I have just visited a hosting company that rents out whole machines in shared data halls. They need a two-processor rack server, two units high, that runs day and night while their staff change failed pieces. Plan for 50,000 a year.

**Fit.** 19-inch rack: face 482.6 mm wide, 450 mm clear between the posts, holes 465.1 mm apart, two units of 44.45 mm. Nothing may stand more than 45 mm ahead of the posts' face or 850 mm behind it. It hangs on the maker's own slide rails. These fill 6 mm at each side, up to 60 mm above the underside. They take 5 mm headed studs at 70, 330 and 500 mm behind the posts' face, 30 mm up, and have a catch 5 mm behind that face. Mass with drives, without cards: 25 kg at most.

**Contents.** Two LGA3647 processors of 125 W. Twelve DDR4 modules at first, at least 20 later. Eight 2.5-inch SAS drives, 15 mm thick, reached from the cold aisle, and two from the hot aisle. At least five full-height PCIe cards, one of them full length, together 130 W and 2 kg.

**Running.** Two separate 200 to 240 V feeds; losing either must not stop it. It may draw 1,000 W. Room air is up to 35 °C and goes front to rear. It may leave 20 K warmer at most, also with one fan dead. Their earthing lug has two M5 holes 15.9 mm apart.

**Service.** Drives, power supplies and fans are changed live, by hand, and nothing may need more than 30 N to release. The top opens without tools. Strangers walk past, so the front drives must lock away and withstand a 100 N pull. The power button, lamps and console socket stay in reach.

We have our own assembly hall and test floor, and regular suppliers for sheet metal, machining, castings, extrusions, plastics, rubber, springs, finishing, circuit boards, cables and catalogue components.

# The design

All sizes are in mm.

**What the brief comes down to**

- Heat: processors 250 W, twelve memory modules 48, ten drives 80, chipset 12, RAID card 15, cards 150 (the brief asks 130) and seven fans 187. That is 742 W, or about 810 W at the inlet with 8% lost in the supplies. With all 24 memory slots filled it is about 860 W.
- Air: 810 W / (1.15 kg/m³ × 1,005 J/kgK × 20 K) = 35 l/s. I aim at 15 K, which needs 47 l/s (16 K at 860 W).
- Rails: 25 kg plus 2 kg of cards is 265 N.

**1. A body that is narrow below and wide above**

The tub is 430 wide outside, and its ledges spread to 443 near the top. Rails and ear cables run under the ledges. The ears' rivet heads stand at 218.3 from the middle, which leaves 6.7 for the rails. A straight-sided box of 443 would leave 3.5, so it loses. The lid's skirts make 446 over all.

The tub is 1 mm galvanised steel. If only two rail studs carried everything, each 4 mm hole would see 132 N / (4 × 1) = 33 MPa.

**2. Fans in the middle, not at the back**

The rear face holds the supply cage (76), the rear drives (38) and two card cages (134 each). That is 382 of 428 inside, so no fan row fits there. The fans therefore stand behind the front drives and blow over processors, memory and cards.

Six 60 × 56 fans stand at 68.7 pitch. An 80 mm fan would need 90 with the 10 deep finger recesses, and there is 85 between floor and lid. Each fan has its own moulded housing, which drops into a pocket, plugs in blind and snaps into the partition. Pinching two recesses frees it.

**3. Supplies stacked, cards lying down**

Two 1,600 W CRPS supplies, 40 high each, stand one over the other. Side by side they would bring the rear to about 455, which is too wide. Either one carries 860 W alone.

A full-height card bracket is 120 long and cannot stand under an 87 lid. The cards lie flat instead, three to a riser. Each riser's wall enters two slotted guides 28 before it seats, well before its board's fingers meet the socket.

**4. Drives on edge, drawn in by a lever**

Upright drives at 17.5 pitch take 140 of the width for eight. Lying four high in two columns they would take over 150.

A plain handle would leave the hand to supply the whole plugging force, which can reach 45 N on a SAS connector. The carrier's lever is 57.5 from pin to tip and bears on the cage about 11 below the pin. That is five to one, so the tip needs about 9 N. An upside-down carrier meets a key long before the connector.

**5. One lock for all eight drives**

Eight single locks would mean eight keys to turn and less room for air. One bezel covers the drives between the ears, so buttons, lamps and console socket stay outside it. Two hooks reach almost 6 into the right ear. A sprung bolt enters the left ear by 3.2, and its 4 travel clears it. The lock's cam stands behind the bolt.

The honeycomb has 5.4 cells at 6.4 pitch: (5.4 / 6.4)² = 71% open. Two steel stiffeners keep the bezel from bowing off its hooks.

**6. A lid that a lever moves**

Screws need a tool. A lid pushed by hand would need the full sliding force, which I put at 60 N at most. A lever with its tooth 7 from the pin and its tip at 33 brings that to 13 N. Turning 70° moves the lid 2 × 7 × sin 35° = 8, which carries its eight studs along J-shaped slots.

The tooth works in a block that sits on a post of the fan cage. The cage passes the push into the floor through toes on its partitions.

**7. Processor cooling without fans of its own**

A fan on each sink would take height from the fins, and its failure would stop a processor. Each sink has a 5 mm copper base, three flat heat pipes and 38 aluminium fins, 57.5 high. A baffle leads the air through sinks and memory. Four springs press each processor down with 4 × 205 = 820 N.

**Making it**

At ten a server, we need 500,000 carriers a year, nearly one a minute around the clock. That rules out cutting and folding one by one.

- Tub, lid, cages, panels and carriers: galvanised DX51D coil in progressive dies. Each piece has one thickness, and most bends have an inside radius of one thickness. Clinched nuts and standoffs give threads that thin sheet cannot.
- Bezel, ear caps, housings, baffle and carrier levers: injection-moulded flame-retardant PC-ABS, with walls near 2 and 0.6° draft. Cross holes need side cores.
- Lid lever and light pipes: polycarbonate.
- Grilles: 0.8 steel, pierced and painted, with 1 mm webs.
- Sinks: sawn and milled copper, with a zipped fin stack soldered on.
- Boards: FR4, laminated and reflowed.
- Bought: supplies, fans, drives, processors, memory, connectors, lock, gaskets and most fasteners.

**Putting it together**

1. Press standoffs and rail studs into the tub; weld in supply cage, rear drive cage and rear panel.
2. Rivet in the front drive cage, then the front cover and ear brackets.
3. Fit ear caps and backplanes.
4. Lower the motherboard, slide it rearward and screw it down; add processors, sinks and memory.
5. Fit power board, RAID card, rear fan, fan cage, end covers, fan modules, baffle and risers.
6. Push in supplies and drives, then fit lid and bezel.

**Against the brief**

- Rack: met. Face 482.6, slots 465.1 apart, body 446 in 450, height 87 inside the two units.
- Depth: met with the ears' flaps shut: 36 of 45 ahead of the posts at the lock, 762 of 850 behind them at the supplies' latches. A raised flap reaches 52; unless the buyer allows that in service, it must lose 7.
- Rails: met. Studs are where asked, 6.7 is free at the rivet heads for rails of 6, the ear cables stay above 62 where the rails end at 60, and a sprung hook in each ear takes the catch.
- Mass: met by calculation, 20.9 kg of 25 with drives.
- Contents: met. 24 memory slots, eight and two drives, six card slots; the top slot of each riser takes a full-length card. A riser with three of the five cards hangs about 1.7 kg, 17 N, on two guides and the rear panel's flange. One guide alone, touching on 1 × 1, would see 17 MPa.
- Feeds and power: met by calculation, 860 W with all memory against the 1,000 W allowed and the 1,600 W that one supply gives.
- Earthing lug: met, two M5 nuts 15.9 apart in the rear panel.
- Air with one fan dead: to be tested. I estimate 350 Pa of loss at 47 l/s. The fan bays have no flaps, so about 23 l/s may run back through an empty one. Five fans must then move 14 l/s each. On a straight line from 900 Pa to 30.7 l/s they still give 490 Pa. The same test, in 35 °C air, must show the processors' temperatures.
- Release under 30 N: to be tested. The carrier's pawl and the fan's tongue work out at 6 N or less, the lid's catch near 14 N, the supplies' latches near 1 N. The pull of the supplies' connectors has to come from their maker; above 30 N they need a lever.
- Live changes by hand: met for drives already screwed into carriers, supplies and the six large fans. Missed for the small fan ahead of the rear drives, which is held by a screw. Before release its holder must snap in with a finger latch instead, and the rear drives' cables must no longer cross above it; the room for both, between supply cage and riser, has to be worked out. The model still has the screw and the cables crossing above the fan.
- Top without tools: met, by a finger catch and the lever.
- Buttons, lamps and console socket in reach: met, they sit in the ears.
- Locked front, 100 N: to be tested. The ear's wall holds a hook 2.3 from the bezel's end, so with all the pull on one hook it sees 100 × 2.3 / 8.3 = 28 MPa. The ear's 1.6 wall is doubtful, and so are its cap's two screws: 4.5 from the outer edge, with the hook pulling 21 from it, they share 100 × 21 / 4.5 = 470 N. Their hold in the plastic has to be worked out; if it is too low, the cap needs a catch at its inner edge. The lock deters; it is no safe.

**Weak spots that stay open**

- The perforated plate over the unused front bays is only 18% open, which costs pressure. If the air test falls short, its holes must grow.
- The foam strip that closes the way over the fans sits on the lid. While the lid is off, some air runs back there, so a fan change should be quick. The time allowed has to be measured and marked on the lid.
- The lid's gaskets press lightly so that they do not bow it. Radio emission has to be measured.

design.py (build123d, millimetres) builds the pieces and their assembly, and ends with product, the parts list, where each made piece names the folder of its shop programs. Its other words: bodies: what moves as one, the first standing still; joins: how the copies of a body hold; joints: a tree, each at 0 in the pose drawn; after: joints that move first; holds_by: the pair that keeps a setting, or hand, or load; stops: copies that meet at the end of a range; followers: pushed along until they touch; springs: their two ends; cables: drawn only; order: each copy with the way it comes from, and how far; show: about six seconds of the product at work; stands: false if it is held, hung or bolted down; mounted: what a wall, door or bench holds; comes_out: pulls right out; flexes: a piece that bends as the hinge; pushed: stays until it is moved on; limbs: a latch, tab or flap that bends as part of its piece; yearly: how many are made in a year; spec: the ratings, loads, sizes and flows of such a product; turn: leaves its place by turning; tools: tool points with their payload. Part 1 of 4:

FILE: design.py
"""2U two-processor rack server with a locking bezel. y = 0 is the face of the rack's posts."""
from collections import namedtuple
from math import cos, radians, sin, tan

from build123d import *


T, WALL, BOARD = 1, 2, 1.6  # chassis sheet, moulded wall, circuit board
DRAFT = 0.6
SLOPE = tan(radians(DRAFT))
SIDES = (-1, 1)
CUT = Mode.SUBTRACT
Coil = namedtuple("Coil", "r wire pitch angle legs")  # a torsion spring as fitted
NUTS = {3: (4.2, 6.3, 1.5), 5: (6.4, 8.7, 2)}  # self-clinching: shank, body, height

# Chassis
HALF, LEDGE, RIM, LIP = 215, 221.5, 86, 72  # half widths of tub and ledges; top of the ledge, foot of its lip
FRONT, SEAM, PANEL, REAR = -15, 161, 722, 738
COVER_HALF, COVER_STEP = 217, 109
COVER_RECESSES = [(139.5, 51.5, 73, 47), *[(s * 88.5, -1, 173, 4) for s in SIDES]]  # x, y, length, width; the bead is in two halves
CAGE_RIVETS = [(x, y) for x in (-144, 0, 144) for y in (10, 89)]
CAGE_RIVET_HEAD = [(0, 0), (2.25, 0), (1.5, -0.75)]
NOTCH = 82.5  # floor of the notches that carry the baffle and the end covers
SIDE_RIVETS, SKIRT_RIVETS = [(y, 13.5) for y in (55, 95)], [(y, 79) for y in (120, 150)]  # y, and above a guide plate; y, z
LID_STUDS, STUD_Z, LID_TRAVEL, LID_LIFT = (172, 302, 499, 705), 79.5, 8, 200
SEAM_GAP, SEAM_GASKET, SEAM_FOOT, GASKET_Y, SEAL_Y = 2, 3, 81.5, 719, 197
RAIL_STUDS, RAIL_Z = (70, 330, 500), 30  # for the maker's own slide rails
CABLE_RUN, CABLE_PORT = 75, (140, 64)  # the ears' cables run under the ledges at this height and enter at this y, z
POST_Y, POST_FOOT, POST_TOP = 299, 73, 79
LATCH_Y, LATCH_Z, LATCH_W, LATCH_L, LATCH_OPEN, CATCH_BEND = 311, 83, 20, 33, 70, 5  # the lid's lever
TOOTH_R, TOOTH_D, TOOTH_W = 7, 4.6, 16.6
CUP_ENDS, CUP_HALF, CUP_FLOOR = (264.3, 326), 11.3, POST_FOOT + 1.3
CUP_RIVETS = [(x, y + s * 7) for s, y in zip(SIDES, CUP_ENDS) for x in (-5, 5)]
EARTH_NUTS = [(38.5, 48 + s * 15.9 / 2) for s in SIDES]  # for a two-hole earthing lug, M5 at 5/8 inch

# Ears: rack 19 2U, holes 465.1 apart in the middle of each unit
RACK_W, RACK_HOLES, RACK_SLOT, UNIT = 482.6, 465.1, (9.6, 6.6), 44.45  # slots for M6
FACE_H, FACE_Z = 85, 43
EAR_W, EAR_D, EAR_T, EAR_WALL = 21.8, 25.5, 1.5, 1.6
EAR_X = (RACK_W - EAR_W) / 2
EAR_RIVETS = [(y, FACE_Z + s * 19) for y in (12, 32) for s in SIDES]
CAP_SCREW_X, CAP_SCREWS = 6.4, (0, 28.5)  # outward from the ear's middle; above the face's middle
FLAP_W, FLAP_H, FLAP_R, FLAP_OPEN = 17.4, 31, 3.5, 90
FLAP_Y, FLAP_Z = -11.9, 22.8  # its pin, in the cap
LAMP_X, BUTTONS, BUTTON_D, BUTTON_PLAY, SWITCH_TRAVEL = 0.8, (23.6, 33.3), 8, 0.4, 0.3
LAMPS = [-5.2 + 5.3 * i for i in range(5)]
PANEL_SCREWS, PANEL_TOP = [(5.8, 10.6), (5.8, 28.5)], 15.5  # the left ear's board
CONSOLE_Y, CONSOLE_POSTS = 18, 14.5
FLAP_COIL = Coil(r=1.5, wire=0.3, pitch=0.35, angle=10 * 360 + 115, legs=(24, 2.5))
HOOK_X, HOOK_ARM, HOOK_DROP = 6.95, (-3.5, -8), 13  # the rack hook: inward from the ear's middle, and its edges below the pin
HOOK_SPRING, HOOK_SEATS = (6.6, -12), (3.8, 20.3)  # inward and below the pin; behind it

# Bezel, built with x across, y up from its middle and z forward from its back
BEZEL_W, BEZEL_BACK, BEZEL_RAIL, BEZEL_D = 438, -17, 12, 18
WINDOWS, WINDOW_W, WINDOW_H, FLANK = (-90.3, 120.9), 163, 78, 4
COMB_PITCH, COMB_WEB, GRILLE_T = 6.4, 1, 0.8
GRILLE_SCREWS = [(sx * 91, sy * 33) for sx in SIDES for sy in SIDES]
LOCK_X, LOCK_TURN, KNOB_X, KNOB_D, BOLT_TRAVEL = -189.5, 90, -210.5, 9, 4
BOLT_END, BOLT_LEGS, BOLT_HALF, BOLT_BACK = -203, -190.5, 25.5, 3.2
BOLT_SPRINGS, SPRING_Z, SPRING_SEAT = (-19, 19), 12, -188
PLATE_SCREWS = [(-201, s * 36) for s in SIDES]
HOOKS, HOOK_REACH = (-31.5, 31.5), 6.5
BOLT_WINDOW, HOOK_WINDOW = (17, 23.1), (16, 21.7)  # in the caps, from the bracket
STIFFENER_X, STIFFENER_T = sum(WINDOWS) / 2, 1.5

# Drives: 2.5 inch, 69.85 x 100.45 x 15, M3 at 14 and 90.6 from the connector's end
DRIVE_W, DRIVE_L, DRIVE_T, DRIVE_Y = 69.85, 100.45, 15, 8
DRIVE_SCREWS = [(3 - DRIVE_T / 2, DRIVE_Y + DRIVE_L - d) for d in (14, 90.6)]
PLUG_X, PLUG_Z = -4, -4.8
BAY_PITCH, BAY_H, BAY_Z, MOUTH, BACKPLANE_Y, BACKPLANE_T = 17.5, 76, 43.5, -8, 113, 2
FRONT_BAYS = Pos(-140, 0, BAY_Z)
REAR_X, REAR_Z, REAR_HALF = -118.95, 39, 17.75
REAR_BAYS = Pos(REAR_X, PANEL + MOUTH, REAR_Z) * Rot(180, 0, 0)
BACKPLANE_SCREWS = [(x + dx, z) for x in (-57, -4.5, 48) for dx, z in ((0, -30), (-8.5, 30))]  # from the middle of the bays
REAR_PLANE_SCREWS = [(-9, -31.5), (10, 29)]
HEEL_SLOT, HEEL_W = (-4, 1.5), 11
RAIL_END, KEY_X, PAD_X = BACKPLANE_Y - 1.3, 5.2, -2.5  # upside down, the carrier's pads meet the bay's key
DRIVE_LAMPS, DRIVE_LAMP_Z, ROD_PEGS = (2.8, 5.4), 35.9, [(4.1, y) for y in (14, 57, 100)]  # activity and fault
LEAF_T, LEAF_FOOT = 0.3, 66
CARRIER_T, CARRIER_FACE, CARRIER_PLATE, RUNNER = 0.8, -16, 3.5, 2
RAIL_TOP = DRIVE_W / 2 + CARRIER_T
PIVOT_Y, PIVOT_Z, LEVER_OPEN, LEVER_TOP, LEVER_T, TAIL_W = -11.5, -28, 30, 29.5, 3, 8
LEVER_VENTS, VENT_W = [(-21, -8), (11, 26)], 11
LEVER_COIL = Coil(r=1.3, wire=0.4, pitch=0.45, angle=5 * 360 + 149, legs=(29, 6.5))
LEVER_POCKET = (CARRIER_FACE + LEVER_T, PIVOT_Y + 5.3, -45, PIVOT_Z + 3.3, -3.05, 0.6)  # takes that spring
PAWL_W, PAWL_T, PAWL_ROOT, PAWL_Z, PAWL_LIFT, PAWL_PEGS = 13.4, 1.4, CARRIER_PLATE - WALL, LEVER_TOP + 1, 5, (26.2, 31)
FILLER_X, FILLER_Y, FILLER_PITCH, FILLER_RIVETS, FILLER_RIVET_Y = -69.5, -13, 7.1, (-35, 175), 9

# Fans: 60 x 56 with holes 50 apart, 40 x 28 with holes 32 apart
FAN_PITCH, FAN_FRONT, FAN_REAR, FAN_TOP, FAN_Z = 68.7, 190, 265, 84, 39
FAN_XS = [FAN_PITCH * (i - 2.5) for i in range(6)]
DIVIDER_XS, DIVIDER_TABS = [FAN_PITCH * (i - 3) for i in range(7)], (32, 62)
FAN_FEET = [(s * FAN_PITCH, FAN_FRONT - 10) for s in SIDES]
TOE_Y, TOE_W = FAN_FRONT + 15, 6  # the dividers' toes stand in slots of the floor and take the pull of the lid's latch
HOUSING_W, HOUSING_L, HOUSING_H, HOUSING_RIB, PINCH_Y = 67, 72.2, FAN_TOP - T, -26, 4.5
TONGUE_W, TONGUE_ROOT, BARB_Z, TONGUE_BEND = 16, 47, 70, 4
GUARD_CELL, GUARD_PITCH = 7, 8.6  # finger guards in the front wall
FAN_PLUG = (23, 62)  # from the middle of the fan's inlet face
HOLDER_W, HOLDER_L, HOLDER_H, HOLDER_AT, HOLDER_FAN_Z, HOLDER_FOOT = 45.4, 34, 71, (-113.5, 574), 34, -24
HOUSING_SHAPE = (HOUSING_W, HOUSING_L, HOUSING_H, PINCH_Y, [(47, 18), (41, 14)])  # with chord and depth of the finger recesses
HOLDER_SHAPE = (HOLDER_W, HOLDER_L, HOLDER_H, 0, [(27, 11), (27, 11)])

# Motherboard and what stands on it
BOARD_Z, BOARD_TOP = 5, 7
BOARD_OUTLINE = [(-212, 250), (212, 250), (212, 720), (-96, 720), (-96, 596), (-136, 596), (-136, 560), (-212, 560)]
BOARD_SCREWS = [(x, y) for x in (-190, -2, 190) for y in (277, 447)] + [(-200, 520), (-20, 570), (140, 570), (-55, 690), (185, 700),
                                                                      (-72, 452), (64, 452), (36, 690)]
REAR_FEET, REAR_FOOT = [BOARD_SCREWS[0], BOARD_SCREWS[4]], 5  # these two also hold the fan cage down; half the width of its feet
HOLDER_SCREW = (HOLDER_AT[0], HOLDER_AT[1] + HOLDER_FOOT)
CPU_XS, CPU_Y, CPU_TOP = (-104, 99), 362, 15.5
DIMM_XS = [x + s * (46 + 10 * i) for x in CPU_XS for s in SIDES for i in range(6)]
SINK_W, SINK_L, SINK_T, SINK_HOLE, SINK_SPRING = 77, 132, 5, 6.3, 16
BACKPLATE, BACKPLATE_T, COLLAR_H, COLLAR_ROOM, FILM_T = (88, 143), 3, 1.2, 7.5, 0.25
SINK_SCREWS = [(sx * 32, sy * 60) for sx in SIDES for sy in SIDES]
SINK_POSTS, SINK_POST_HOLE, POST_ROOM, CLIP_Z = [(s * 22, 60) for s in SIDES], 4.2, 6.5, 10.1  # at one end, so that the sink fits one way
PIPES, PIPE_W, PIPE_L, PIPE_T = (-16, 0, 16), 8, 100, 3
FIN_T, FIN_PITCH, FINS, FIN_L, FIN_H = 0.4, 2, 38, 108, 57.5
FIN_STEP = (FIN_L - 9, FIN_H - 20)  # passes under a full-length card
CHIPSET_AT, CHIPSET_T, CHIPSET_SINK = (125, 505), 2.5, 41.2
CHIPSET_FINS = [(4 * i + u - CHIPSET_SINK / 2, z) for i in range(11) for u, z in ((0, 2.5), (0, 13), (1.2, 13), (1.2, 2.5))]
CHIPSET_COMB = [(CHIPSET_SINK / 2, 0), (-CHIPSET_SINK / 2, 0), *CHIPSET_FINS[1:-1]]
BAFFLE_HALF, BAFFLE_END, DECK, TUNNEL_END, BAFFLE_TABS = 209, 435, 46, 387, (403, 426)
RETAINERS, RETAINER_H, RETAINER_PEG = [(-14, 393), (171, 393)], 34, 15.3
CACHE_AT, CACHE = (-172.5, 359), (48, 62, 14)
RAID_X, RAID_TOP, SOCKET_Y, SOCKET_H = 206.8, 80, 582, 11
CARD_CLIP, CARD_BAR = (508, 40), (634, 98)  # y and length of the RAID card's holders
CARD_SCREWS = [(y + s * (l / 2 - 8), 68) for y, l in (CARD_CLIP, CARD_BAR) for s in SIDES]
PORTS = {"Network jack": (10, 68, 88, 108), "USB socket": (130, 150), "Video socket": (-20,)}
PORT_SIZES = {"Network jack": (16, 13.4), "USB socket": (14.5, 7), "Video socket": (31, 12.5)}
HEADERS = [(198, 470), (-200, 470), (-112, 520)]  # console, left ear, rear fan
FEEDS = [(-125, 478), (-175, 470)]  # 12 V for the front and the rear drives

# Risers: PCIe slots 20.32 apart, brackets 120 x 18.42
RISER_XS, RISER_W, RISER_TOP, RISER_FRONT, RISER_LEDGE, RISER_BOARD_X = (-87, 52), 134, 83, 425, 115.5, 6
RISER_WINDOWS, RISER_SCREW = [(-5, 25, 525, 568), (4, 37, 645, 678)], (124.5, 733)  # the screw stands behind the way of the lid's gasket
SLOT_ZS = [30.5 + 20.32 * i for i in range(3)]
CARD_ZS, SLOT_Y, SLOT_KEY = [z - 7.2 for z in SLOT_ZS], 632, PANEL - T - 59.05  # PCIe: the cards' planes, and the key behind pin 11
BLANK_T, BLANK_SCREW = 0.8, (PANEL + 4.2, -9.2)  # PCIe: behind the bracket's face, beside its middle
GUIDE_YS, GUIDE_SEAT, GUIDE_TOP, GUIDE_LEGS = (452, 709), 34, 48, [(-5.5, -6), (-2, 0), (3, 0)]
RISER_STANDOFFS = [(510, 34), (510, 66), (692, 50)]
GRIP_X, GRIP_Y, GRIP_Z, GRIP_PEGS = 15.5, 662, 78, (-4, 4)

# Supplies: CRPS 73.5 x 40 x 185
PSU_W, PSU_H, PSU_L, PSU_X, PSU_Y, PSU_ZS = 73.5, 40, 185, -175.85, 561, (1, 43.5)
PSU_CARD, PSU_LATCH_Z, PSU_CATCH, PSU_LATCH_ROOT = 9.3, 20, 171, 135
PSU_CAGE_FRONT, PSU_CAGE_TOP, PSU_CAGE_HALF, POWER_FOOT = 540, 85, 37.15, 32.5
POWER_SCREWS = [(s * 22, 76) for s in SIDES]

# ---------------------------------------------------------------- features

WAYS = {"X": Vector(1, 0, 0), "Y": Vector(0, 1, 0), "Z": Vector(0, 0, 1)}
FORMS = []  # the forms pressed into the sheet pieces built so far, for their dies


def plane(axis, at):
    """The sketch plane across an axis. Sketches on X are in (y, z), on Y in (x, z), on Z in (x, y)."""
    return {"X": Plane.YZ.offset(at), "Y": Plane.XZ.offset(-at), "Z": Plane.XY.offset(at)}[axis]


def push(sketch, axis, length, draft=0, mode=Mode.ADD):
    """Extrudes a sketch along an axis; a draft narrows it on the way."""
    faces = [f if f.normal_at().dot(WAYS[axis]) > 0 else -f for f in sketch.sketch.faces()]
    body = extrude(faces, abs(length), taper=draft, mode=Mode.PRIVATE)
    add(body if length > 0 else body.mirror(Plane(faces[0])), mode=mode)


def block(x0, x1, y0, y1, z0, z1, r=0, draft=0, mode=Mode.ADD):
    with BuildSketch(plane("Z", z0)) as sketch, Locations(((x0 + x1) / 2, (y0 + y1) / 2)):
        RectangleRounded(abs(x1 - x0), abs(y1 - y0), r) if r else Rectangle(abs(x1 - x0), abs(y1 - y0))
    push(sketch, "Z", z1 - z0, draft, mode)


def prism(axis, points, start, end, r=0, draft=0, mode=Mode.ADD):
    with BuildSketch(plane(axis, start)) as sketch:
        with BuildLine():
            FilletPolyline(points, radius=r, close=True) if r else Polyline(points, close=True)
        make_face()
    push(sketch, axis, end - start, draft, mode)


def rounds(axis, places, d, start, end, draft=0, mode=Mode.ADD):
    with BuildSketch(plane(axis, start)) as sketch, Locations(places):
        Circle(d / 2)
    push(sketch, axis, end - start, draft, mode)


def holes(axis, places, d, start, end, draft=0):
    rounds(axis, places, d, start, end, draft, CUT)


def slots(axis, places, u, v, start, end, r=0.5):
    with BuildSketch(plane(axis, start)) as sketch, Locations(places):
        RectangleRounded(u, v, r)
    push(sketch, axis, end - start, mode=CUT)


def hexagons(axis, places, af, start, end):
    with BuildPart(mode=Mode.PRIVATE) as punch:
        with BuildSketch(plane(axis, start)) as sketch:
            RegularPolygon(af / 2, 6, major_radius=False)
        push(sketch, axis, end - start)
    add([Pos(plane(axis, 0).from_local_coords(at)) * punch.part for at in places], mode=CUT)


def fingers(places, z):
    """U-shaped cuts in the top of a cage; their fingers lie flat and do not reach the lid"""
    with BuildSketch(plane("Z", z)) as sketch:
        with Locations(places):
            SlotOverall(14, 5.4)
            SlotOverall(11.6, 3, mode=CUT)
        with Locations([(x - 6, y) for x, y in places]):
            Rectangle(4, 6, mode=CUT)
    push(sketch, "Z", -T, mode=CUT)


def folded(axis, points, start, end, t=T, r=1):
    """Sheet whose middle runs through the points, bent at an inside radius of r thicknesses."""
    with BuildSketch(plane(axis, start)) as sketch:
        with BuildLine():
            FilletPolyline(points, radius=(r + 0.5) * t)
        trace(line_width=t)
    push(sketch, axis, end - start)


def turned(*outline):
    """A round piece from its half section (radius, z)."""
    with BuildPart() as piece:
        with BuildSketch(Plane.XZ):
            Polygon(*outline, align=None)
        revolve(axis=Axis.Z)
    return piece.part


def spring_legs(coil):
    """Where each leg of a torsion spring about x leaves the coil, with z along the wire, and its length."""
    half = coil.pitch * coil.angle / 720
    return [(Pos(half, -coil.r, 0), -coil.legs[0]), (Rot(-coil.angle, 0, 0) * Pos(-half, -coil.r, 0), coil.legs[1])]


def torsion_spring(coil):
    half = coil.pitch * coil.angle / 720 + coil.wire / 2
    with BuildPart() as spring:
        rounds("X", [(0, 0)], 2 * coil.r + coil.wire, -half, half)
        holes("X", [(0, 0)], 2 * coil.r - coil.wire, -half, half)
        for place, length in spring_legs(coil):
            with BuildSketch(Plane(place)):
                Circle(coil.wire / 2 - 0.01)
            extrude(amount=length)
    return spring.part


def pressed(places, way, along, raised, hollow, **tool):
    """Presses a form into a sheet at each place; it stands on that face and rises along 'way'."""
    sites = [Plane(at, along, way) if along else Plane(at, z_dir=way) for at in places]
    if raised:
        add([site * raised for site in sites])
    add([site * hollow for site in sites], mode=CUT)
    FORMS.extend({"site": site, **tool} for site in sites)


def emboss(places, way, along, l, w, h, t=T, r=1):
    with BuildPart() as boss:
        block(-l / 2 - h, l / 2 + h, -w / 2 - h, w / 2 + h, 0, h, r + h, 45)
    pressed(places, way, along, boss.part, Pos(0, 0, -t) * boss.part, form="emboss", l=l, w=w, r=r, h=h)


def dimple(places, way, d, h, hole):
    boss = turned((0, 0), (d / 2 + h, 0), (d / 2, h), (0, h))
    pit = turned((0, -T), (d / 2 + h, -T), (d / 2, h - T), (hole / 2, h - T), (hole / 2, h), (0, h))
    pressed(places, way, None, boss, pit, form="emboss", d=d, h=h, hole=hole)


def bridge(places, way, l=56, w=2, h=3.5):
    """A drive guide, lanced along y."""
    with BuildPart() as hump:
        prism("Y", [(-l / 2, 0), (l / 2, 0), (l / 2 - h, h), (h - l / 2, h)], -w / 2, w / 2)
    pressed(places, way, (0, 1, 0), hump.part, Pos(0, 0, -T) * hump.part, form="bridge", l=l, w=w, h=h)


def pegs(axis, places, d, start, end, staked):
    """Plastic studs through a sheet from start to end: with their heads, or as moulded."""
    way, head, height = (end - start) / abs(end - start), 1.7, 0.55 * d
    rounds(axis, places, d, start, end if staked else end + way * height * head**2)
    if staked:
        rounds(axis, places, head * d, end, end + way * height)


def countersink(places, way, d, hole, t=T):
    cone = turned((0, 0), (d / 2, 0), (hole / 2, (hole - d) / 2), (hole / 2, -t), (0, -t))
    pressed(places, way, None, None, cone, form="countersink", d=d, hole=hole)


UP, DOWN, AHEAD, BACK, RIGHT, LEFT = (0, 0, 1), (0, 0, -1), (0, -1, 0), (0, 1, 0), (1, 0, 0), (-1, 0, 0)


def bay_xs(count):
    return [BAY_PITCH * (i - (count - 1) / 2) for i in range(count)]


# ---------------------------------------------------------------- chassis

WALL_RIVETS = [(y, BAY_Z + s * (BAY_H / 2 - z)) for s in SIDES for y, z in SIDE_RIVETS]


def make_tub():
    side = [(LEDGE - T / 2, LIP), (LEDGE - T / 2, RIM - T / 2), (HALF - T / 2, RIM - T / 2), (HALF - T / 2, T / 2)]
    end = LID_TRAVEL + 2  # a stud of the lid drops in here, and is drawn down as it slides forward
    slot = [(-2, -2.3), (end, -2.3), (end, 2.5), (end + 1.5, 4), (end + 1.5, 7), (4.6, 7), (4.6, 3.4), (1.6, 2.15), (-2, 2.15)]
    with BuildPart() as tub:
        folded("Y", [(-x, z) for x, z in side] + side[::-1], FRONT, REAR)
        for y0, y1 in ((FRONT, 2), (FAN_FRONT + T, FAN_REAR - T), BAFFLE_TABS):
            block(-LEDGE, LEDGE, y0, y1, NOTCH, RIM, mode=CUT)
            for s in SIDES:
                block(s * (HALF + T), s * LEDGE, y0, y1, LIP, NOTCH, mode=CUT)
        for s in SIDES:
            block(s * (HALF + 2.5), s * LEDGE, FRONT, 2, LIP, RIM, mode=CUT)
            for y in LID_STUDS:
                prism("X", [(y + u, STUD_Z + v) for u, v in slot], s * (HALF + 2.5), s * LEDGE, mode=CUT)
            holes("X", SKIRT_RIVETS, 3.1, s * (LEDGE - T), s * LEDGE)
        holes("X", EAR_RIVETS + WALL_RIVETS, 3.1, -HALF, HALF)
        holes("X", CARD_SCREWS, 3.2, HALF - T, HALF)
        holes("X", [(y, RAIL_Z) for y in RAIL_STUDS], 4, -HALF, HALF)
        slots("X", [CABLE_PORT], 24, 9, -HALF, HALF, 3)
        holes("Z", [*BOARD_SCREWS, HOLDER_SCREW, *FAN_FEET], 4.2, 0, T)
        slots("Z", [(x, TOE_Y) for x in DIVIDER_XS], T + 0.6, TOE_W + 0.2, 0, T, 0.3)
        countersink([(x, y, 0) for x, y in CAGE_RIVETS], DOWN, 4.5, 3.1)
        bridge([(REAR_X, PANEL + MOUTH - 48, T)], UP)
    return tub.part


def skirt(play):
    return [(s * (LEDGE + play + T / 2), z) for s, z in ((-1, LIP + 1), (-1, RIM + T / 2), (1, RIM + T / 2), (1, LIP + 1))]


def seam_flange(y, inward):
    """Folds down the edge at which cover and lid meet; a gasket lies between the two flanges"""
    block(T - HALF, HALF - T, y, y + inward * 3, RIM, RIM + T, mode=CUT)
    folded("X", [(y + inward * 5, RIM + T / 2), (y + inward * T / 2, RIM + T / 2), (y + inward * T / 2, SEAM_FOOT)], 2.5 - HALF, HALF - 2.5)

def make_front_cover():
    with BuildPart() as cover:
        folded("Y", skirt(0), COVER_STEP, SEAM)
        seam_flange(SEAM, -1)
        block(-COVER_HALF, COVER_HALF, FRONT, COVER_STEP + 5, RIM, RIM + T, 1)
        for x, y, l, w in COVER_RECESSES:
            emboss([(x, y, RIM)], DOWN, RIGHT, l, w, 0.4)
        countersink([(x, y, RIM + T) for x, y in CAGE_RIVETS], UP, 4.5, 3.1)
        for s in SIDES:
            countersink([(s * (LEDGE + T), y, z) for y, z in SKIRT_RIVETS], (s, 0, 0), 4.5, 3.1)
    return cover.part


def make_lid():
    rise, swing, half = RIM + T - LATCH_Z, radians(LATCH_OPEN), LATCH_W / 2 + 0.3
    stop = LATCH_Y + (rise - (rise - T) * cos(swing)) / sin(swing)  # the open lever leans on this edge
    with BuildPart() as lid:
        folded("Y", skirt(0.5), SEAM + SEAM_GAP, REAR)
        seam_flange(SEAM + SEAM_GAP, 1)
        block(-half, half, LATCH_Y - LATCH_L, stop, RIM, RIM + T, 0.3, mode=CUT)
        block(-7, 7, CUP_ENDS[0] + 2, LATCH_Y, RIM, RIM + T, 3, mode=CUT)  # lets a finger reach the catch
        countersink([(x, y, RIM + T) for x, y in CUP_RIVETS], UP, 4.5, 3.1)
        emboss([(x + 25, GUIDE_YS[0], RIM) for x in RISER_XS], DOWN, BACK, 10, 6, RIM - RISER_TOP - 0.3, r=2)  # keep the risers down
        for s in SIDES:
            holes("X", [(y, STUD_Z) for y in LID_STUDS], 4, s * LEDGE, s * (LEDGE + 2))
    return lid.part


def make_latch_cup():  # closes the lid under its lever
    (front, rear), wall, floor, top = CUP_ENDS, CUP_HALF + T / 2, CUP_FLOOR - T / 2, RIM - T / 2
    with BuildPart() as cup:
        folded("X", [(front - 12, top), (front + T / 2, top), (front + T / 2, floor), (rear - T / 2, floor), (rear - T / 2, top), (rear + 12, top)], 1.5 - CUP_HALF, CUP_HALF - 1.5)
        folded("Y", [(-wall, RIM - 0.2), (-wall, floor), (wall, floor), (wall, RIM - 0.2)], front + 2.5, rear - 2.5)
        slots("Z", [(0, POST_Y - LID_TRAVEL / 2)], 7, LID_TRAVEL + 7, CUP_FLOOR - T, CUP_FLOOR, 3)
        holes("Z", CUP_RIVETS, 3.1, RIM - T, RIM)
        holes("X", [(LATCH_Y, LATCH_Z)], 2.98, -LATCH_W, LATCH_W)  # these squeeze the spring pin, 3.2 when free, whose friction keeps the lever raised
    return cup.part


def make_latch_slide():
    """Drops over the post and stays there while the lever's tooth moves the lid; its rails run under the pin. z = 0 is the cup's floor."""
    half, rail, top = CUP_HALF - 0.2, TOOTH_W / 2 + 0.2, LATCH_Z - 1.7 - CUP_FLOOR
    side = [(half - 0.8, 0), (half, 0.8), (half - 0.1, top), (rail + 0.1, top), (rail, 3.5)]
    with BuildPart() as slide:
        prism("Y", side + [(-x, z) for x, z in side[::-1]], POST_Y - 6, CUP_ENDS[1] - 2.5)
        slots("Z", [(0, LATCH_Y + LID_TRAVEL / 2)], 2 * rail, TOOTH_D + 0.2, 0, 3.5, 0.1)
        add(Pos(0, POST_Y, 0) * turned((0, 0), (3.8, 0), (2.6, 1.2), (2.6, 3.5), (0, 3.5)), mode=CUT)
    return slide.part


def make_gasket(x0, x1, y0, y1, z0, z1):
    with BuildPart() as strip:
        block(x0, x1, y0, y1, z0, z1)
    return strip.part


def make_lid_lever():
    """Built about its pin, with x toward the rear and y up. The leg at its tip stands in the cup and carries a sprung catch, whose barb lies under the lid."""
    top, floor, neck = RIM + T - LATCH_Z, CUP_FLOOR - LATCH_Z, TOOTH_D / 2 - 0.85
    tip = [(3.2, top), (4.4, floor + 1.4), (2.85, floor + 1.4), (1.6, top), (0.3, top), (0.4, top - 1.15), (-0.55, top - 1.15), (-0.55, top - 1.6), (0.7, top - 3.5),
           (1.7, floor), (6.5, floor), (5.5, top - 2.3)]
    with BuildSketch() as tooth:
        with Locations((0, -TOOTH_R)):
            Circle(TOOTH_D / 2)
        split(bisect_by=Plane.XZ.offset(TOOTH_R + 1.35), keep=Keep.BOTTOM)
        Polygon((-3, -2), (-neck, 1.7 - TOOTH_R), (neck, 1.7 - TOOTH_R), (3, -2), align=None)
    with BuildPart() as lever:
        with BuildSketch() as outline:
            Circle(top)
            add(tooth.sketch, rotation=LATCH_OPEN / 2)
            Polygon((0, top), *[(u - LATCH_L, v) for u, v in tip], (0, top - 2.3), align=None)
        for s in SIDES:
            push(outline, "Z", s * LATCH_W / 2, DRAFT)
            prism("Z", [(-8, -10), (8, -10), (8, 5), (-0.5, 5), (-0.5, 1.5), (-8, 1.5)], s * LATCH_W / 2, s * TOOTH_W / 2, mode=CUT)  # clears the slide's rails
            holes("Z", [(0, 0)], 3.12, s * LATCH_W / 2, s * 3, DRAFT)
        holes("Z", [(0, 0)], 2.95, -LATCH_W, LATCH_W)
    return lever.part


def make_guide_plate():
    """Floor or roof of the drive cage; the carriers run on z = 0. Its flanges tie the tub's walls together."""
    stand, middle, wall = BAY_Z - BAY_H / 2 - T, FRONT_BAYS.position.X, HALF - 1.5 * T
    with BuildPart() as plate:
        folded("X", [(MOUTH + T / 2, -stand), (MOUTH + T / 2, -T / 2), (BACKPLANE_Y - 2 * T, -T / 2)], 3 * T - HALF, HALF - 3 * T)
        folded("Y", [(-wall, 18), (-wall, -T / 2), (wall, -T / 2), (wall, 18)], SIDE_RIVETS[0][0] - 10, SIDE_RIVETS[1][0] + 10)
        holes("X", SIDE_RIVETS, 3.1, -HALF, HALF)
        for x, z in [((middle + x) * (1 if z < 0 else -1), BAY_H / 2 - abs(z)) for x, z in BACKPLANE_SCREWS]:
            folded("X", [(BACKPLANE_Y - 5, -T / 2), (BACKPLANE_Y - T / 2, -T / 2), (BACKPLANE_Y - T / 2, z + 4.5)], x - 5, x + 5)
            holes("Y", [(x, z)], NUTS[3][0], BACKPLANE_Y - T, BACKPLANE_Y)
        slots("Z", [(x, sum(HEEL_SLOT) / 2) for x in bay_xs(24)], HEEL_W + 0.6, HEEL_SLOT[1] - HEEL_SLOT[0], -T, 0)
        holes("Z", [(s * x, FILLER_RIVET_Y) for x in FILLER_RIVETS for s in SIDES], 3.1, -T, 0)
        dimple([(x, y, -T) for x, y in CAGE_RIVETS], DOWN, 7, stand - T, 3.1)
        bridge([(s * middle + x, 49, 0) for s in SIDES for x in bay_xs(9)], UP)
        bridge([(middle + x + KEY_X, 30, 0) for x in bay_xs(8)], UP, l=11, h=RUNNER - 0.1)
    return plate.part


def make_filler():
    low, high, face = BAY_Z - BAY_H / 2 + T / 2, BAY_Z + BAY_H / 2 - T / 2, FILLER_Y + T / 2
    with BuildPart() as filler:
        for x0, x1, y in [(FILLER_X + 2 * T, HALF - T - 0.5, -4)] + [(x - 7, x + 7, FILLER_RIVET_Y + 6) for x in FILLER_RIVETS]:
            folded("X", [(y, low), (face, low), (face, high), (y, high)], x0, x1)
        folded("Z", [(FILLER_X + 5, face), (FILLER_X + T / 2, face), (FILLER_X + T / 2, 15)], low + 3, high - 3)
        grid = [(71 + FILLER_PITCH * (i - 18.5), 44.5 + FILLER_PITCH * (k - 4)) for i in range(38) for k in range(9)]
        holes("Z", [(x, FILLER_RIVET_Y) for x in FILLER_RIVETS], 3.1, 0, RIM)
        hexagons("Y", grid, 3.2, FILLER_Y, FILLER_Y + T)
    return filler.part


def make_rear_panel():
    left, right, face, top = REAR_X + REAR_HALF + T + 0.5, HALF - T, PANEL + T / 2, RISER_TOP - T
    with BuildPart() as panel:
        folded("X", [(REAR, 1.5 * T), (face, 1.5 * T), (face, top - 2 * T)], left, right - 3 * T)
        folded("Z", [(right - 6, face), (right - T / 2, face), (right - T / 2, REAR)], 5, top - 4)
        block(left, RISER_XS[0] + 3, PANEL, PANEL + T, top - 3, RISER_TOP)  # both ends reach the lid's gasket
        folded("X", [(face, top - 5), (face, top + T / 2), (REAR, top + T / 2)], RISER_XS[1] + RISER_W + 2, right - 3 * T)
        for x, end in zip(RISER_XS, (RISER_XS[1] + 3, RISER_XS[1] + RISER_W)):
            folded("X", [(face, top - 5), (face, top - T / 2), (REAR, top - T / 2)], x + RISER_LEDGE + 4, end)
            block(x + 3, x + RISER_LEDGE + 2, PANEL, PANEL + T, 23, RIM, mode=CUT)
            block(x + RISER_LEDGE - 4, x + RISER_LEDGE + 2, PANEL, PANEL + T, 16.5, RIM, mode=CUT)
            holes("Z", [(x + RISER_SCREW[0], RISER_SCREW[1])], NUTS[3][0], top - T, top)
        holes("Y", EARTH_NUTS, NUTS[5][0], PANEL, PANEL + T)
        emboss([(RISER_XS[1] - 2.5, PANEL + T, 41)], BACK, UP, 64, 3, 2)  # stiffens the strip between the risers
        for name, (w, h) in PORT_SIZES.items():
            slots("Y", [(x, BOARD_TOP + h / 2) for x in PORTS[name]], w + 0.8, h + 0.8, PANEL, PANEL + T)
        vents = [(175.5 + 6 * i, 9 + 6 * k) for i in range(6) for k in range(12)] + [(6 * i - 92, 9 + 6 * k) for i in range(9) for k in range(2 if i else 12)]
        slots("Y", vents, 4.8, 4.8, PANEL, PANEL + T)
    return panel.part


def make_supply_cage():
    """Two CRPS bays, one over the other; x = 0 is their middle."""
    wall, top, shelf = PSU_CAGE_HALF + T / 2, PSU_CAGE_TOP - T / 2, PSU_ZS[1] - 1.5 * T
    with BuildPart() as cage:
        folded("Y", [(-wall, 3), (-wall, top), (wall, top), (wall, T)], PSU_CAGE_FRONT + 4, REAR)
        block(-2 * wall, 2 * wall, PSU_CAGE_FRONT, PSU_Y + 2, 0, top - 5, mode=CUT)  # the supplies draw their air here
        block(0, 2 * wall, PSU_Y, PSU_Y + 25.5, 0, 4, mode=CUT)
        folded("Y", [(wall, 6), (wall, 1.5 * T), (wall + 12, 1.5 * T)], PSU_Y + 2, PSU_Y + 24)  # foot for the spot welds
        for s, z in [(s, z + PSU_H - PSU_CARD) for s in SIDES for z in PSU_ZS]:  # end stops; an upside-down supply's card meets them 11 early
            folded("Z", [(s * wall, PSU_Y + 5), (s * wall, PSU_Y - T / 2), (s * 27, PSU_Y - T / 2)], z - 4, z + 4)
        folded("X", [(PSU_CAGE_FRONT + 8, top), (PSU_CAGE_FRONT + T / 2, top), (PSU_CAGE_FRONT + T / 2, 71)], -32, 32)
        holes("Y", POWER_SCREWS, NUTS[3][0], PSU_CAGE_FRONT, PSU_CAGE_FRONT + T)
        for y in (PSU_Y + 25, REAR - 25):  # ledges for the shelf
            slots("X", [(y, shelf + 3)], 33, 12, -2 * wall, 2 * wall)
            for s in SIDES:
                folded("Y", [(s * wall, shelf - 5), (s * wall, shelf), (s * (wall - 6.5), shelf)], y - 15, y + 15)
        slots("X", [(PSU_Y + PSU_CATCH - 3.4, z + PSU_LATCH_Z) for z in PSU_ZS], 8, 10, 0, 2 * wall)
        fingers([(x, REAR - 9) for x in (-23, -7.5, 8, 23.5)] + [(x, REAR - 18) for x in (-7.5, 8, 23.5)], PSU_CAGE_TOP)
        holes("Z", [(-23, REAR - 18)], 4, top - T, top + T)
    return cage.part


def make_supply_shelf():  # floor of the upper bay
    with BuildPart() as shelf:
        block(0.1 - PSU_CAGE_HALF, PSU_CAGE_HALF - 0.1, PSU_Y + 4, REAR, 0, T, 2)
    return shelf.part


def make_rear_drive_cage():
    """Two drive bays, built like the front ones and fitted upside down."""
    wall, roof, foot, end = REAR_HALF + T / 2, -BAY_H / 2 - T / 2, BAY_H / 2 - T / 2, BACKPLANE_Y - T / 2
    (x1, z1), (x2, z2) = REAR_PLANE_SCREWS
    with BuildPart() as cage:
        folded("Y", [(-wall, foot + T / 2), (-wall, roof), (wall, roof), (wall, foot), (wall + 12, foot)], MOUTH + 2 * T, BACKPLANE_Y - 2 * T)
        folded("X", [(MOUTH + 5, roof), (MOUTH + T / 2, roof), (MOUTH + T / 2, REAR_Z - RISER_TOP)], 2.5 - wall, wall - 2.5)  # the levers' toes bear on this lip
        folded("X", [(end - 5, roof), (end, roof), (end, z1 + 4.5)], x1 - 5, x1 + 5)
        folded("Z", [(wall, end - 5), (wall, end), (x2 - 4.5, end)], z2 - 5, z2 + 5)
        holes("Y", REAR_PLANE_SCREWS, NUTS[3][0], BACKPLANE_Y - T, BACKPLANE_Y)
        slots("Z", [(x, sum(HEEL_SLOT) / 2) for x in bay_xs(2)], HEEL_W + 0.6, HEEL_SLOT[1] - HEEL_SLOT[0], roof - T, roof + T)
        emboss([(KEY_X - BAY_PITCH / 2, 12, -BAY_H / 2)], UP, BACK, 7, 2, RUNNER - 0.2, r=0.8)  # the bays' keys; the one beside the bend is lanced
        bridge([(KEY_X + BAY_PITCH / 2, 12, -BAY_H / 2)], UP, l=11, h=RUNNER - 0.1)
        block(-2, 4.8, 22.5, 79.5, roof - T, roof + T, mode=CUT)
        folded("Y", [(-3, roof), (0, roof), (0, roof + 4)], 24, 78)  # parts the two bays
        for s in SIDES:  # side guides
            block(s * REAR_HALF, s * (REAR_HALF + T), MOUTH, MOUTH + 3, roof + 2.5, foot - 2.5)
            emboss([(s * REAR_HALF, 58, z) for z in (-24, 24)], (-s, 0, 0), BACK, 80, 4, 1.2)
    return cage.part


# ---------------------------------------------------------------- ears

def make_ear_bracket():
    """The right one; turned over, it is the left one. z = 0 is its middle."""
    leg, flange, drop = HALF + EAR_T / 2, -EAR_T / 2, radians(HOOK_DROP)
    high, low = HOOK_ARM[0], HOOK_ARM[1] / cos(drop) - (FLAP_Z + EAR_T) * tan(drop)
    with BuildPart() as bracket:
        folded("Z", [(leg, 40), (leg, flange), (EAR_X, flange)], -27, 27, EAR_T)
        with BuildSketch(plane("Y", 0)) as face:
            add(ear_outline(1).moved(Pos(EAR_X, 0)))
        push(face, "Y", -EAR_T)
        holes("X", [(y, z - FACE_Z) for y, z in EAR_RIVETS], 3.1, HALF, HALF + EAR_T)
        slots("Y", [(RACK_HOLES / 2, s * UNIT / 2) for s in SIDES], *RACK_SLOT, -EAR_T, 0, 3.2)
        slots("Y", [(EAR_X - HOOK_X, s * (FLAP_Y + (high + low) / 2)) for s in SIDES], T + 0.6, high - low, -EAR_T, 0, 0.1)  # the hook swings between its ends
        slots("Y", [(EAR_X - EAR_W / 2, s * (CABLE_RUN - FACE_Z)) for s in SIDES], 7, 7, -EAR_T, 0, 2)  # keeps its edge off the cable
        slots("Y", [(EAR_X, s * (FLAP_Y - FLAP_COIL.r - FLAP_COIL.wire / 2 + 0.9)) for s in SIDES], 6, 1.8, -EAR_T, 0)  # seat of the flap's spring
        countersink([(EAR_X + CAP_SCREW_X, 0, z) for z in (*CAP_SCREWS, -CAP_SCREWS[1])], BACK, 4.2, 2.4, EAR_T)
    return bracket.part


def ear_outline(side, inset=0):
    with BuildSketch() as outline:
        Rectangle(EAR_W - 2 * inset, FACE_H - 2 * inset)
        fillet([v for v in outline.vertices() if v.X * side > 0], 6 - inset)
        fillet([v for v in outline.vertices() if v.X * side < inset + 0.1 - EAR_W / 2], 0.8)
    return outline.sketch


def ear_hollow(side):
    with BuildPart() as hollow:
        extrude(ear_outline(side, EAR_WALL), EAR_D - 1.8, taper=DRAFT)
        block(-EAR_W, EAR_W, -FACE_H, FLAP_Y + FLAP_R - FLAP_H + 4, EAR_D - 2.6, EAR_D, mode=CUT)  # the flap shuts on this step
        block(-side * EAR_W / 4, -side * EAR_W, CABLE_RUN - FACE_Z - 2.3, CABLE_RUN - FACE_Z + 2.3, 0, 12, draft=DRAFT)  # the cable's way out
    return hollow.part


def hook_seat(side):
    return -side * HOOK_SPRING[0], FLAP_Y + HOOK_SPRING[1], FLAP_Z - HOOK_SEATS[0]


def make_ear_cap(side):
    """Built with x across, y up from its middle and z forward from the bracket."""
    inner, flap_low, swing = EAR_D - 1.8, FLAP_Y + FLAP_R - FLAP_H, radians(FLAP_OPEN)
    sill = FLAP_Y + (FLAP_R - (EAR_D - FLAP_Z) * cos(swing + 0.08)) / sin(swing + 0.08)
    with BuildPart() as cap:
        extrude(ear_outline(side), EAR_D, taper=DRAFT)
        fillet(cap.edges().group_by(Axis.Z)[-1], 0.5)
        add(ear_hollow(side), mode=CUT)
        with BuildSketch(plane("Z", FLAP_Z + FLAP_R - WALL)) as opening:  # square at the top, where the flap swings through
            with Locations((0, flap_low - 0.3)):
                Rectangle(FLAP_W + 0.6, sill - flap_low + 0.3, align=(Align.CENTER, Align.MIN))
            fillet(opening.vertices().group_by(Axis.Y)[0], 4.3)
        push(opening, "Z", 3, mode=CUT)
        block(-FLAP_W / 2 - 0.3, FLAP_W / 2 + 0.3, flap_low + 4, sill, inner - 0.1, EAR_D, mode=CUT)
        rounds("Z", [(side * CAP_SCREW_X, y) for y in CAP_SCREWS], 4.8, inner, 0, DRAFT)
        for y in CAP_SCREWS:
            block(side * CAP_SCREW_X, side * (EAR_W / 2 - 0.8), y - 2, y + 2, inner, 0, draft=DRAFT)
        holes("Z", [(side * CAP_SCREW_X, y) for y in CAP_SCREWS], 1.8, 0, 8, DRAFT)
        holes("X", [(FLAP_Y, FLAP_Z)], 1.95, -EAR_W, EAR_W)
        block(-6, 6, -FACE_H, flap_low + 4, EAR_D - 4.5, EAR_D, mode=CUT)  # lets a fingertip under the flap
        x, y, z = hook_seat(side)
        block(x + side * 2.4, side * (1 - EAR_W / 2), y - 2.4, y + 2.4, z, z + 1.8)  # seat and peg of the hook's spring
        block(-side * (FLAP_W / 2 + 0.3), side * (1 - EAR_W / 2), y - 2.4, y + 2.4, z, inner)
        rounds("Z", [(x, y)], 3, z, z - 2.5, 3)
        if side < 0:
            holes("Z", [(LAMP_X, y) for y in BUTTONS], BUTTON_D + 0.4, inner, EAR_D)
            holes("Z", [(LAMP_X, y) for y in LAMPS], 3.6, inner, EAR_D)
            rounds("Z", PANEL_SCREWS, 4.4, inner, PANEL_TOP, DRAFT)
            holes("Z", PANEL_SCREWS, 1.8, PANEL_TOP, PANEL_TOP + 7, DRAFT)
            block(EAR_W / 2 - 2.2, EAR_W, -5.5, 5.5, *BOLT_WINDOW, mode=CUT)  # takes the bolt
        else:
            with BuildSketch(plane("Z", EAR_D)) as recess, Locations((0, CONSOLE_Y)):
                SlotOverall(37, 7.6, rotation=90)
            push(recess, "Z", -0.6, mode=CUT)
            prism("Z", console_shell(0.3), inner, EAR_D, 1.2, mode=CUT)
            holes("Z", [(0, CONSOLE_Y + s * CONSOLE_POSTS) for s in SIDES], 2.2, inner, EAR_D)
            for y in HOOKS:  # take the bezel's hooks
                block(-EAR_W, 2.2 - EAR_W / 2, y - 4.4, y + 4.4, *HOOK_WINDOW, mode=CUT)
    return cap.part


def make_left_ear_cap():
    return make_ear_cap(-1)


def make_right_ear_cap():
    return make_ear_cap(1)

def make_flap():
    """Built about its pin. It covers the rack screw, and near the end of its swing a lug presses the rack hook down."""
    low, half = FLAP_R - FLAP_H, T / 2 + 0.22
    with BuildPart() as lugs:  # a lug and a slot for the hook's eye on either side, so that it fits both ears
        prism("X", [(0, 0), (FLAP_R, 0), (FLAP_R, -1), (5.3, -3), (5.3, -3.9), (4.6, -4.5), (3.6, -4.3), (0, -2.2)], -FLAP_W / 2, FLAP_W / 2)
        block(-4.1, 4.1, -1, 6, -5, 1, draft=DRAFT, mode=CUT)
    with BuildPart() as slot:
        rounds("X", [(0, 0)], 4.6, -T, T)
        prism("X", [(-4, -5), (2.3, -5), (2.3, 0), (0, FLAP_R - WALL), (-4, FLAP_R - WALL)], -T, T)
        block(-half, half, -5, 5, -5, 3, draft=DRAFT, mode=Mode.INTERSECT)
    with BuildPart() as flap:
        block(-FLAP_W / 2, FLAP_W / 2, low, 0, FLAP_R - WALL, FLAP_R)
        block(-FLAP_W / 2, FLAP_W / 2, -FLAP_R, 0, 0, FLAP_R)
        rounds("X", [(0, 0)], 2 * FLAP_R, -FLAP_W / 2, FLAP_W / 2)
        block(-FLAP_W / 2, FLAP_W / 2, low, FLAP_R, 0, FLAP_R, 4, mode=Mode.INTERSECT)
        rounds("X", [(0, 0)], 4.6, -FLAP_W / 2, FLAP_W / 2)
        add(lugs.part)
        add([Pos(s * HOOK_X, 0, 0) * slot.part for s in SIDES], mode=CUT)
        block(-2.55, 2.55, -4, 4, -FLAP_R, 0.87, draft=DRAFT, mode=CUT)  # room for the spring, and the lip that it presses
        block(-2.55, 2.55, -FLAP_R - 0.1, 2.05, -FLAP_R, 2, draft=DRAFT, mode=CUT)
        holes("X", [(0, 0)], 2.2, -FLAP_W, FLAP_W)
    return flap.part


def make_rack_hook():
    """Built about the flap's pin, with x toward the rear and y up. Its barb rides over the catch of the maker's slide rail, 5 behind the post's face."""
    (high, low), y, seat, barb = HOOK_ARM, HOOK_SPRING[1], HOOK_SEATS[1], FLAP_Z + EAR_T + 5
    leg = [(seat, low), (seat, y + 1.1), (seat - 3, y + 0.9), (seat - 3, y - 0.9), (seat, y - 1.1), (seat, y - 2.3), (seat + 2.2, y - 2.3), (seat + 2.2, low)]
    nose = [(barb + 6.7, low), (barb + 6.7, high - 1), (barb + 0.7, high + 2.5), (barb, high + 2.5), (barb, high)]
    with BuildPart() as hook:
        with BuildSketch():
            Polygon((-0.6, -1), (0, low + 3), (2.4, low), *leg, *nose, (2.6, high), (1, -1), align=None)
            Circle(2.1)
            Circle(1.05, mode=CUT)
        extrude(amount=T)
    return hook.part


def make_hook_spring():
    length = HOOK_SEATS[1] - HOOK_SEATS[0]
    return turned((1.65, 0), (2.25, 0), (2.25, length), (1.65, length))


def make_flap_spring():
    """The long leg lies in the bracket, the short one presses the flap's top forward."""
    return torsion_spring(FLAP_COIL)


def make_button():
    """z = 0 is the inside of the cap. Its stem stands clear of the switch, so that no tolerance holds it pressed."""
    return turned((0, BUTTON_PLAY - 3), (1.5, BUTTON_PLAY - 3), (1.55, -1), (BUTTON_D / 2 + 0.55, -1), (BUTTON_D / 2 + 0.55, 0), (BUTTON_D / 2, 0),
                  (BUTTON_D / 2, 1.8), (BUTTON_D / 2 - 0.4, 2.2), (0, 1.9))


def make_light_pipe():
    lamps = [(0, y) for y in LAMPS]
    with BuildPart() as pipe:
        block(-3.6, 2.4, LAMPS[0] - 2.2, LAMPS[-1] + 2.2, 0, -1.2, 1)
        rounds("Z", lamps, 3.4, 0, 1.8)
        rounds("Z", lamps, 3, -1.2, -6.5, 1)
        rounds("Z", [(-2.5, (LAMPS[i] + LAMPS[i + 1]) / 2) for i in (0, 3)], 1.8, -1.2, PANEL_TOP + 1.85 - EAR_D, 1)  # stands on the board
    return pipe.part


def make_panel_board():
    with BuildPart() as board:
        prism("Z", [(-3, -7.6), (6.5, -7.6), (6.5, 6.5), (8.8, 6.5), (8.8, 39), (-3, 39)], 0, BOARD, 0.8)
        holes("Z", PANEL_SCREWS, 2.4, 0, BOARD)
    return board.part


def console_shell(play=0):
    return [(x * (2.6 + play), CONSOLE_Y + y * (l + play)) for x, y, l in ((-1, -1, 10.6), (1, -1, 11.8), (1, 1, 11.8), (-1, 1, 10.6))]


def make_console_socket():
    with BuildPart() as socket:
        block(-3.5, 3.5, CONSOLE_Y - 17.5, CONSOLE_Y + 17.5, -4, 0)
        block(-3.2, 3.2, CONSOLE_Y - 12, CONSOLE_Y + 12, -12, -4)
        prism("Z", console_shell(), 0, 3, 1)
        prism("Z", console_shell(-0.5), 3, -2, 0.6, mode=CUT)
        block(-0.7, 0.7, CONSOLE_Y - 9, CONSOLE_Y + 9, -2, 2.5)
        holes("Z", [(0, CONSOLE_Y + s * CONSOLE_POSTS) for s in SIDES], 2, -4, 0)
    return socket.part


def make_console_post():
    with BuildPart() as post:
        with BuildSketch():
            RegularPolygon(1.75, 6, major_radius=False)
        extrude(amount=3)
        holes("Z", [(0, 0)], 1.6, 3, 0.8)
        rounds("Z", [(0, 0)], 2, 0, -4.5)
    return post.part


def make_tact_switch():
    with BuildPart() as switch:
        block(-3, 3, -3, 3, 0, 3.6)
        holes("Z", [(0, 0)], 3.6, 3.6, 2.5)
    return switch.part


def make_tact_plunger():
    return turned((0, 2.5 + SWITCH_TRAVEL), (1.75, 2.5 + SWITCH_TRAVEL), (1.75, 5.2), (0, 5.2))


# ---------------------------------------------------------------- bezel

def bezel_body(inset):
    """The bezel's outside, or its hollow one wall further in."""
    x, y, rail, top = BEZEL_W / 2 - inset, FACE_H / 2 - inset, BEZEL_RAIL - inset, BEZEL_D - inset
    face = [(-x, 0), (SLOPE * top - x, top)]
    for middle in WINDOWS:
        half = WINDOW_W / 2 + 0.5 + 0.55 * inset
        face += [(middle - half - FLANK, top), (middle - half, rail), (middle + half, rail), (middle + half + FLANK, top)]
    edge = [(y, 0), (y - SLOPE * rail, rail), (y - 2.5, top)]
    with BuildPart() as body:
        prism("Y", face + [(x - SLOPE * top, top), (x, 0)], -y, y)
        prism("X", edge + [(-u, v) for u, v in edge[::-1]], -x, x, mode=Mode.INTERSECT)
    return body.part


def make_bezel():
    inner, grille, end = BEZEL_D - WALL, BEZEL_RAIL - WALL, BEZEL_W / 2
    screws = [(middle + x, y) for middle in WINDOWS for x, y in GRILLE_SCREWS]
    with BuildPart() as bezel:
        add(bezel_body(0))
        fillet(bezel.faces().filter_by(Axis.Z).group_by(Axis.Z)[-1].edges(), 1)
        add(bezel_body(WALL), mode=CUT)
        slots("Z", [(x, 0) for x in WINDOWS], WINDOW_W, WINDOW_H, grille, BEZEL_RAIL, 2)
        rounds("Z", screws, 5, inner, grille, DRAFT)
        holes("Z", screws, 1.8, grille, inner + 0.3, DRAFT)
        rounds("Z", PLATE_SCREWS, 5, inner, BOLT_BACK - 0.2, DRAFT)
        holes("Z", PLATE_SCREWS, 1.8, BOLT_BACK - 0.2, 11, DRAFT)
        for s, y in zip(SIDES, BOLT_SPRINGS):  # the bolt's guides and the seats of its springs
            block(1 - end, BOLT_LEGS + BOLT_TRAVEL, s * (BOLT_HALF + 0.15), s * (BOLT_HALF + 1.65), inner, BOLT_BACK, draft=DRAFT)
            block(SPRING_SEAT - 0.1, SPRING_SEAT + 1.5, y - 4, y + 4, inner, SPRING_Z - 3, draft=DRAFT)
        block(-end - 1, 3 - end, -5.4, 5.4, 0, 7.6, draft=DRAFT, mode=CUT)
        for y in HOOKS:
            block(end - 1, end + HOOK_REACH, y - 4, y + 4, 3.5, 6)
        with BuildSketch(plane("Z", inner)) as openings:
            with Locations((LOCK_X, 0)):
                Circle(6.1)
                Rectangle(10.7, 13, mode=Mode.INTERSECT)
            with Locations((KNOB_X + BOLT_TRAVEL / 2, 0)):
                SlotOverall(KNOB_D + BOLT_TRAVEL, KNOB_D + 0.5)
        push(openings, "Z", WALL, mode=CUT)
    return bezel.part


def make_grille():
    step, r = COMB_PITCH * cos(radians(30)), (COMB_PITCH - COMB_WEB) / 2
    with BuildSketch() as cell:
        RegularPolygon(r, 6, major_radius=False)
    with BuildSketch() as half_cell:
        add(cell.sketch)
        split(bisect_by=Plane.XZ, keep=Keep.TOP)
    cells = [Pos(i * step, (k + i % 2 / 2) * COMB_PITCH) * cell.wire() for i in range(-14, 15) for k in range(-6 + 1 - i % 2, 6)]
    cells += [Pos(i * step, s * 6 * COMB_PITCH) * Rot(0, 0, 90 - 90 * s) * half_cell.wire() for i in range(-14, 15, 2) for s in SIDES]
    with BuildPart() as grille:
        with BuildSketch(mode=Mode.PRIVATE) as blank:
            Rectangle(WINDOW_W + 3, WINDOW_H + 2.2)
            with Locations(GRILLE_SCREWS):
                RectangleRounded(20, 8, 3)
                Circle(1.4, mode=CUT)
            Rectangle(2 * GRILLE_SCREWS[-1][0] + 7, FACE_H, mode=Mode.INTERSECT)
        extrude(Face(blank.face().outer_wire(), blank.face().inner_wires() + cells), GRILLE_T, dir=UP)
    return grille.part


def make_bezel_stiffener():
    """Stands on edge behind a rail of the bezel, under the grilles' screws; z = 0 is the grilles' back."""
    t, web = STIFFENER_T, FACE_H / 2 - WALL - 0.2 - STIFFENER_T / 2
    screws = [(middle + x - STIFFENER_X, y) for middle in WINDOWS for x, y in GRILLE_SCREWS if y > 0]
    half = screws[-1][0] + 4.5
    with BuildPart() as stiffener:
        prism("Y", [(-half, -2 * t), (half, -2 * t), (half, -9), (half - 11, -9), (half - 15, -13), (15 - half, -13), (11 - half, -9), (-half, -9)], web - t / 2, web + t / 2)
        for x, y in screws:
            folded("X", [(web, -6), (web, -t / 2), (y - 4, -t / 2)], x - 4.5, x + 4.5, t)
        holes("Z", screws[1:3], 2.4, -t, 0)
        slots("Z", [screws[0], screws[3]], 3.6, 2.4, -t, 0, 1.1)  # take up the bezel's shrinkage
    return stiffener.part


def make_bezel_bolt():
    left, top, tip = 2.6 - BEZEL_W / 2, BEZEL_D - WALL - 0.2, -BEZEL_W / 2 - 3.9
    with BuildPart() as bolt:
        block(left, BOLT_END, -BOLT_HALF, BOLT_HALF, BOLT_BACK, top, 1, DRAFT)
        block(left + 1.8, BOLT_END - 1.8, 1.8 - BOLT_HALF, BOLT_HALF - 1.8, BOLT_BACK, top - 1.5, draft=DRAFT, mode=CUT)
        prism("Y", [(left + 1, 0.6), (tip + 4.7, 0.6), (tip, 6.6), (tip, 7.2), (left + 1, 7.2)], -5, 5)  # the tip's ramp runs on inside the bezel's end
        for s in SIDES:  # long legs keep it from cocking
            block(BOLT_END - 1.5, BOLT_LEGS, s * (BOLT_HALF - 1.8), s * BOLT_HALF, BOLT_BACK, top, draft=DRAFT)
        for y in BOLT_SPRINGS:
            block(BOLT_END - 1, BOLT_END + 9, y - 1.3, y + 1.3, SPRING_Z - 0.9, SPRING_Z + 0.9)
        rounds("Z", [(KNOB_X, 0)], KNOB_D, top, BEZEL_D - 0.8)
        block(KNOB_X - 1.1, KNOB_X + 1.1, -4.2, 4.2, BEZEL_D - 0.8, BEZEL_D + 1, 0.6, 8)
    return bolt.part
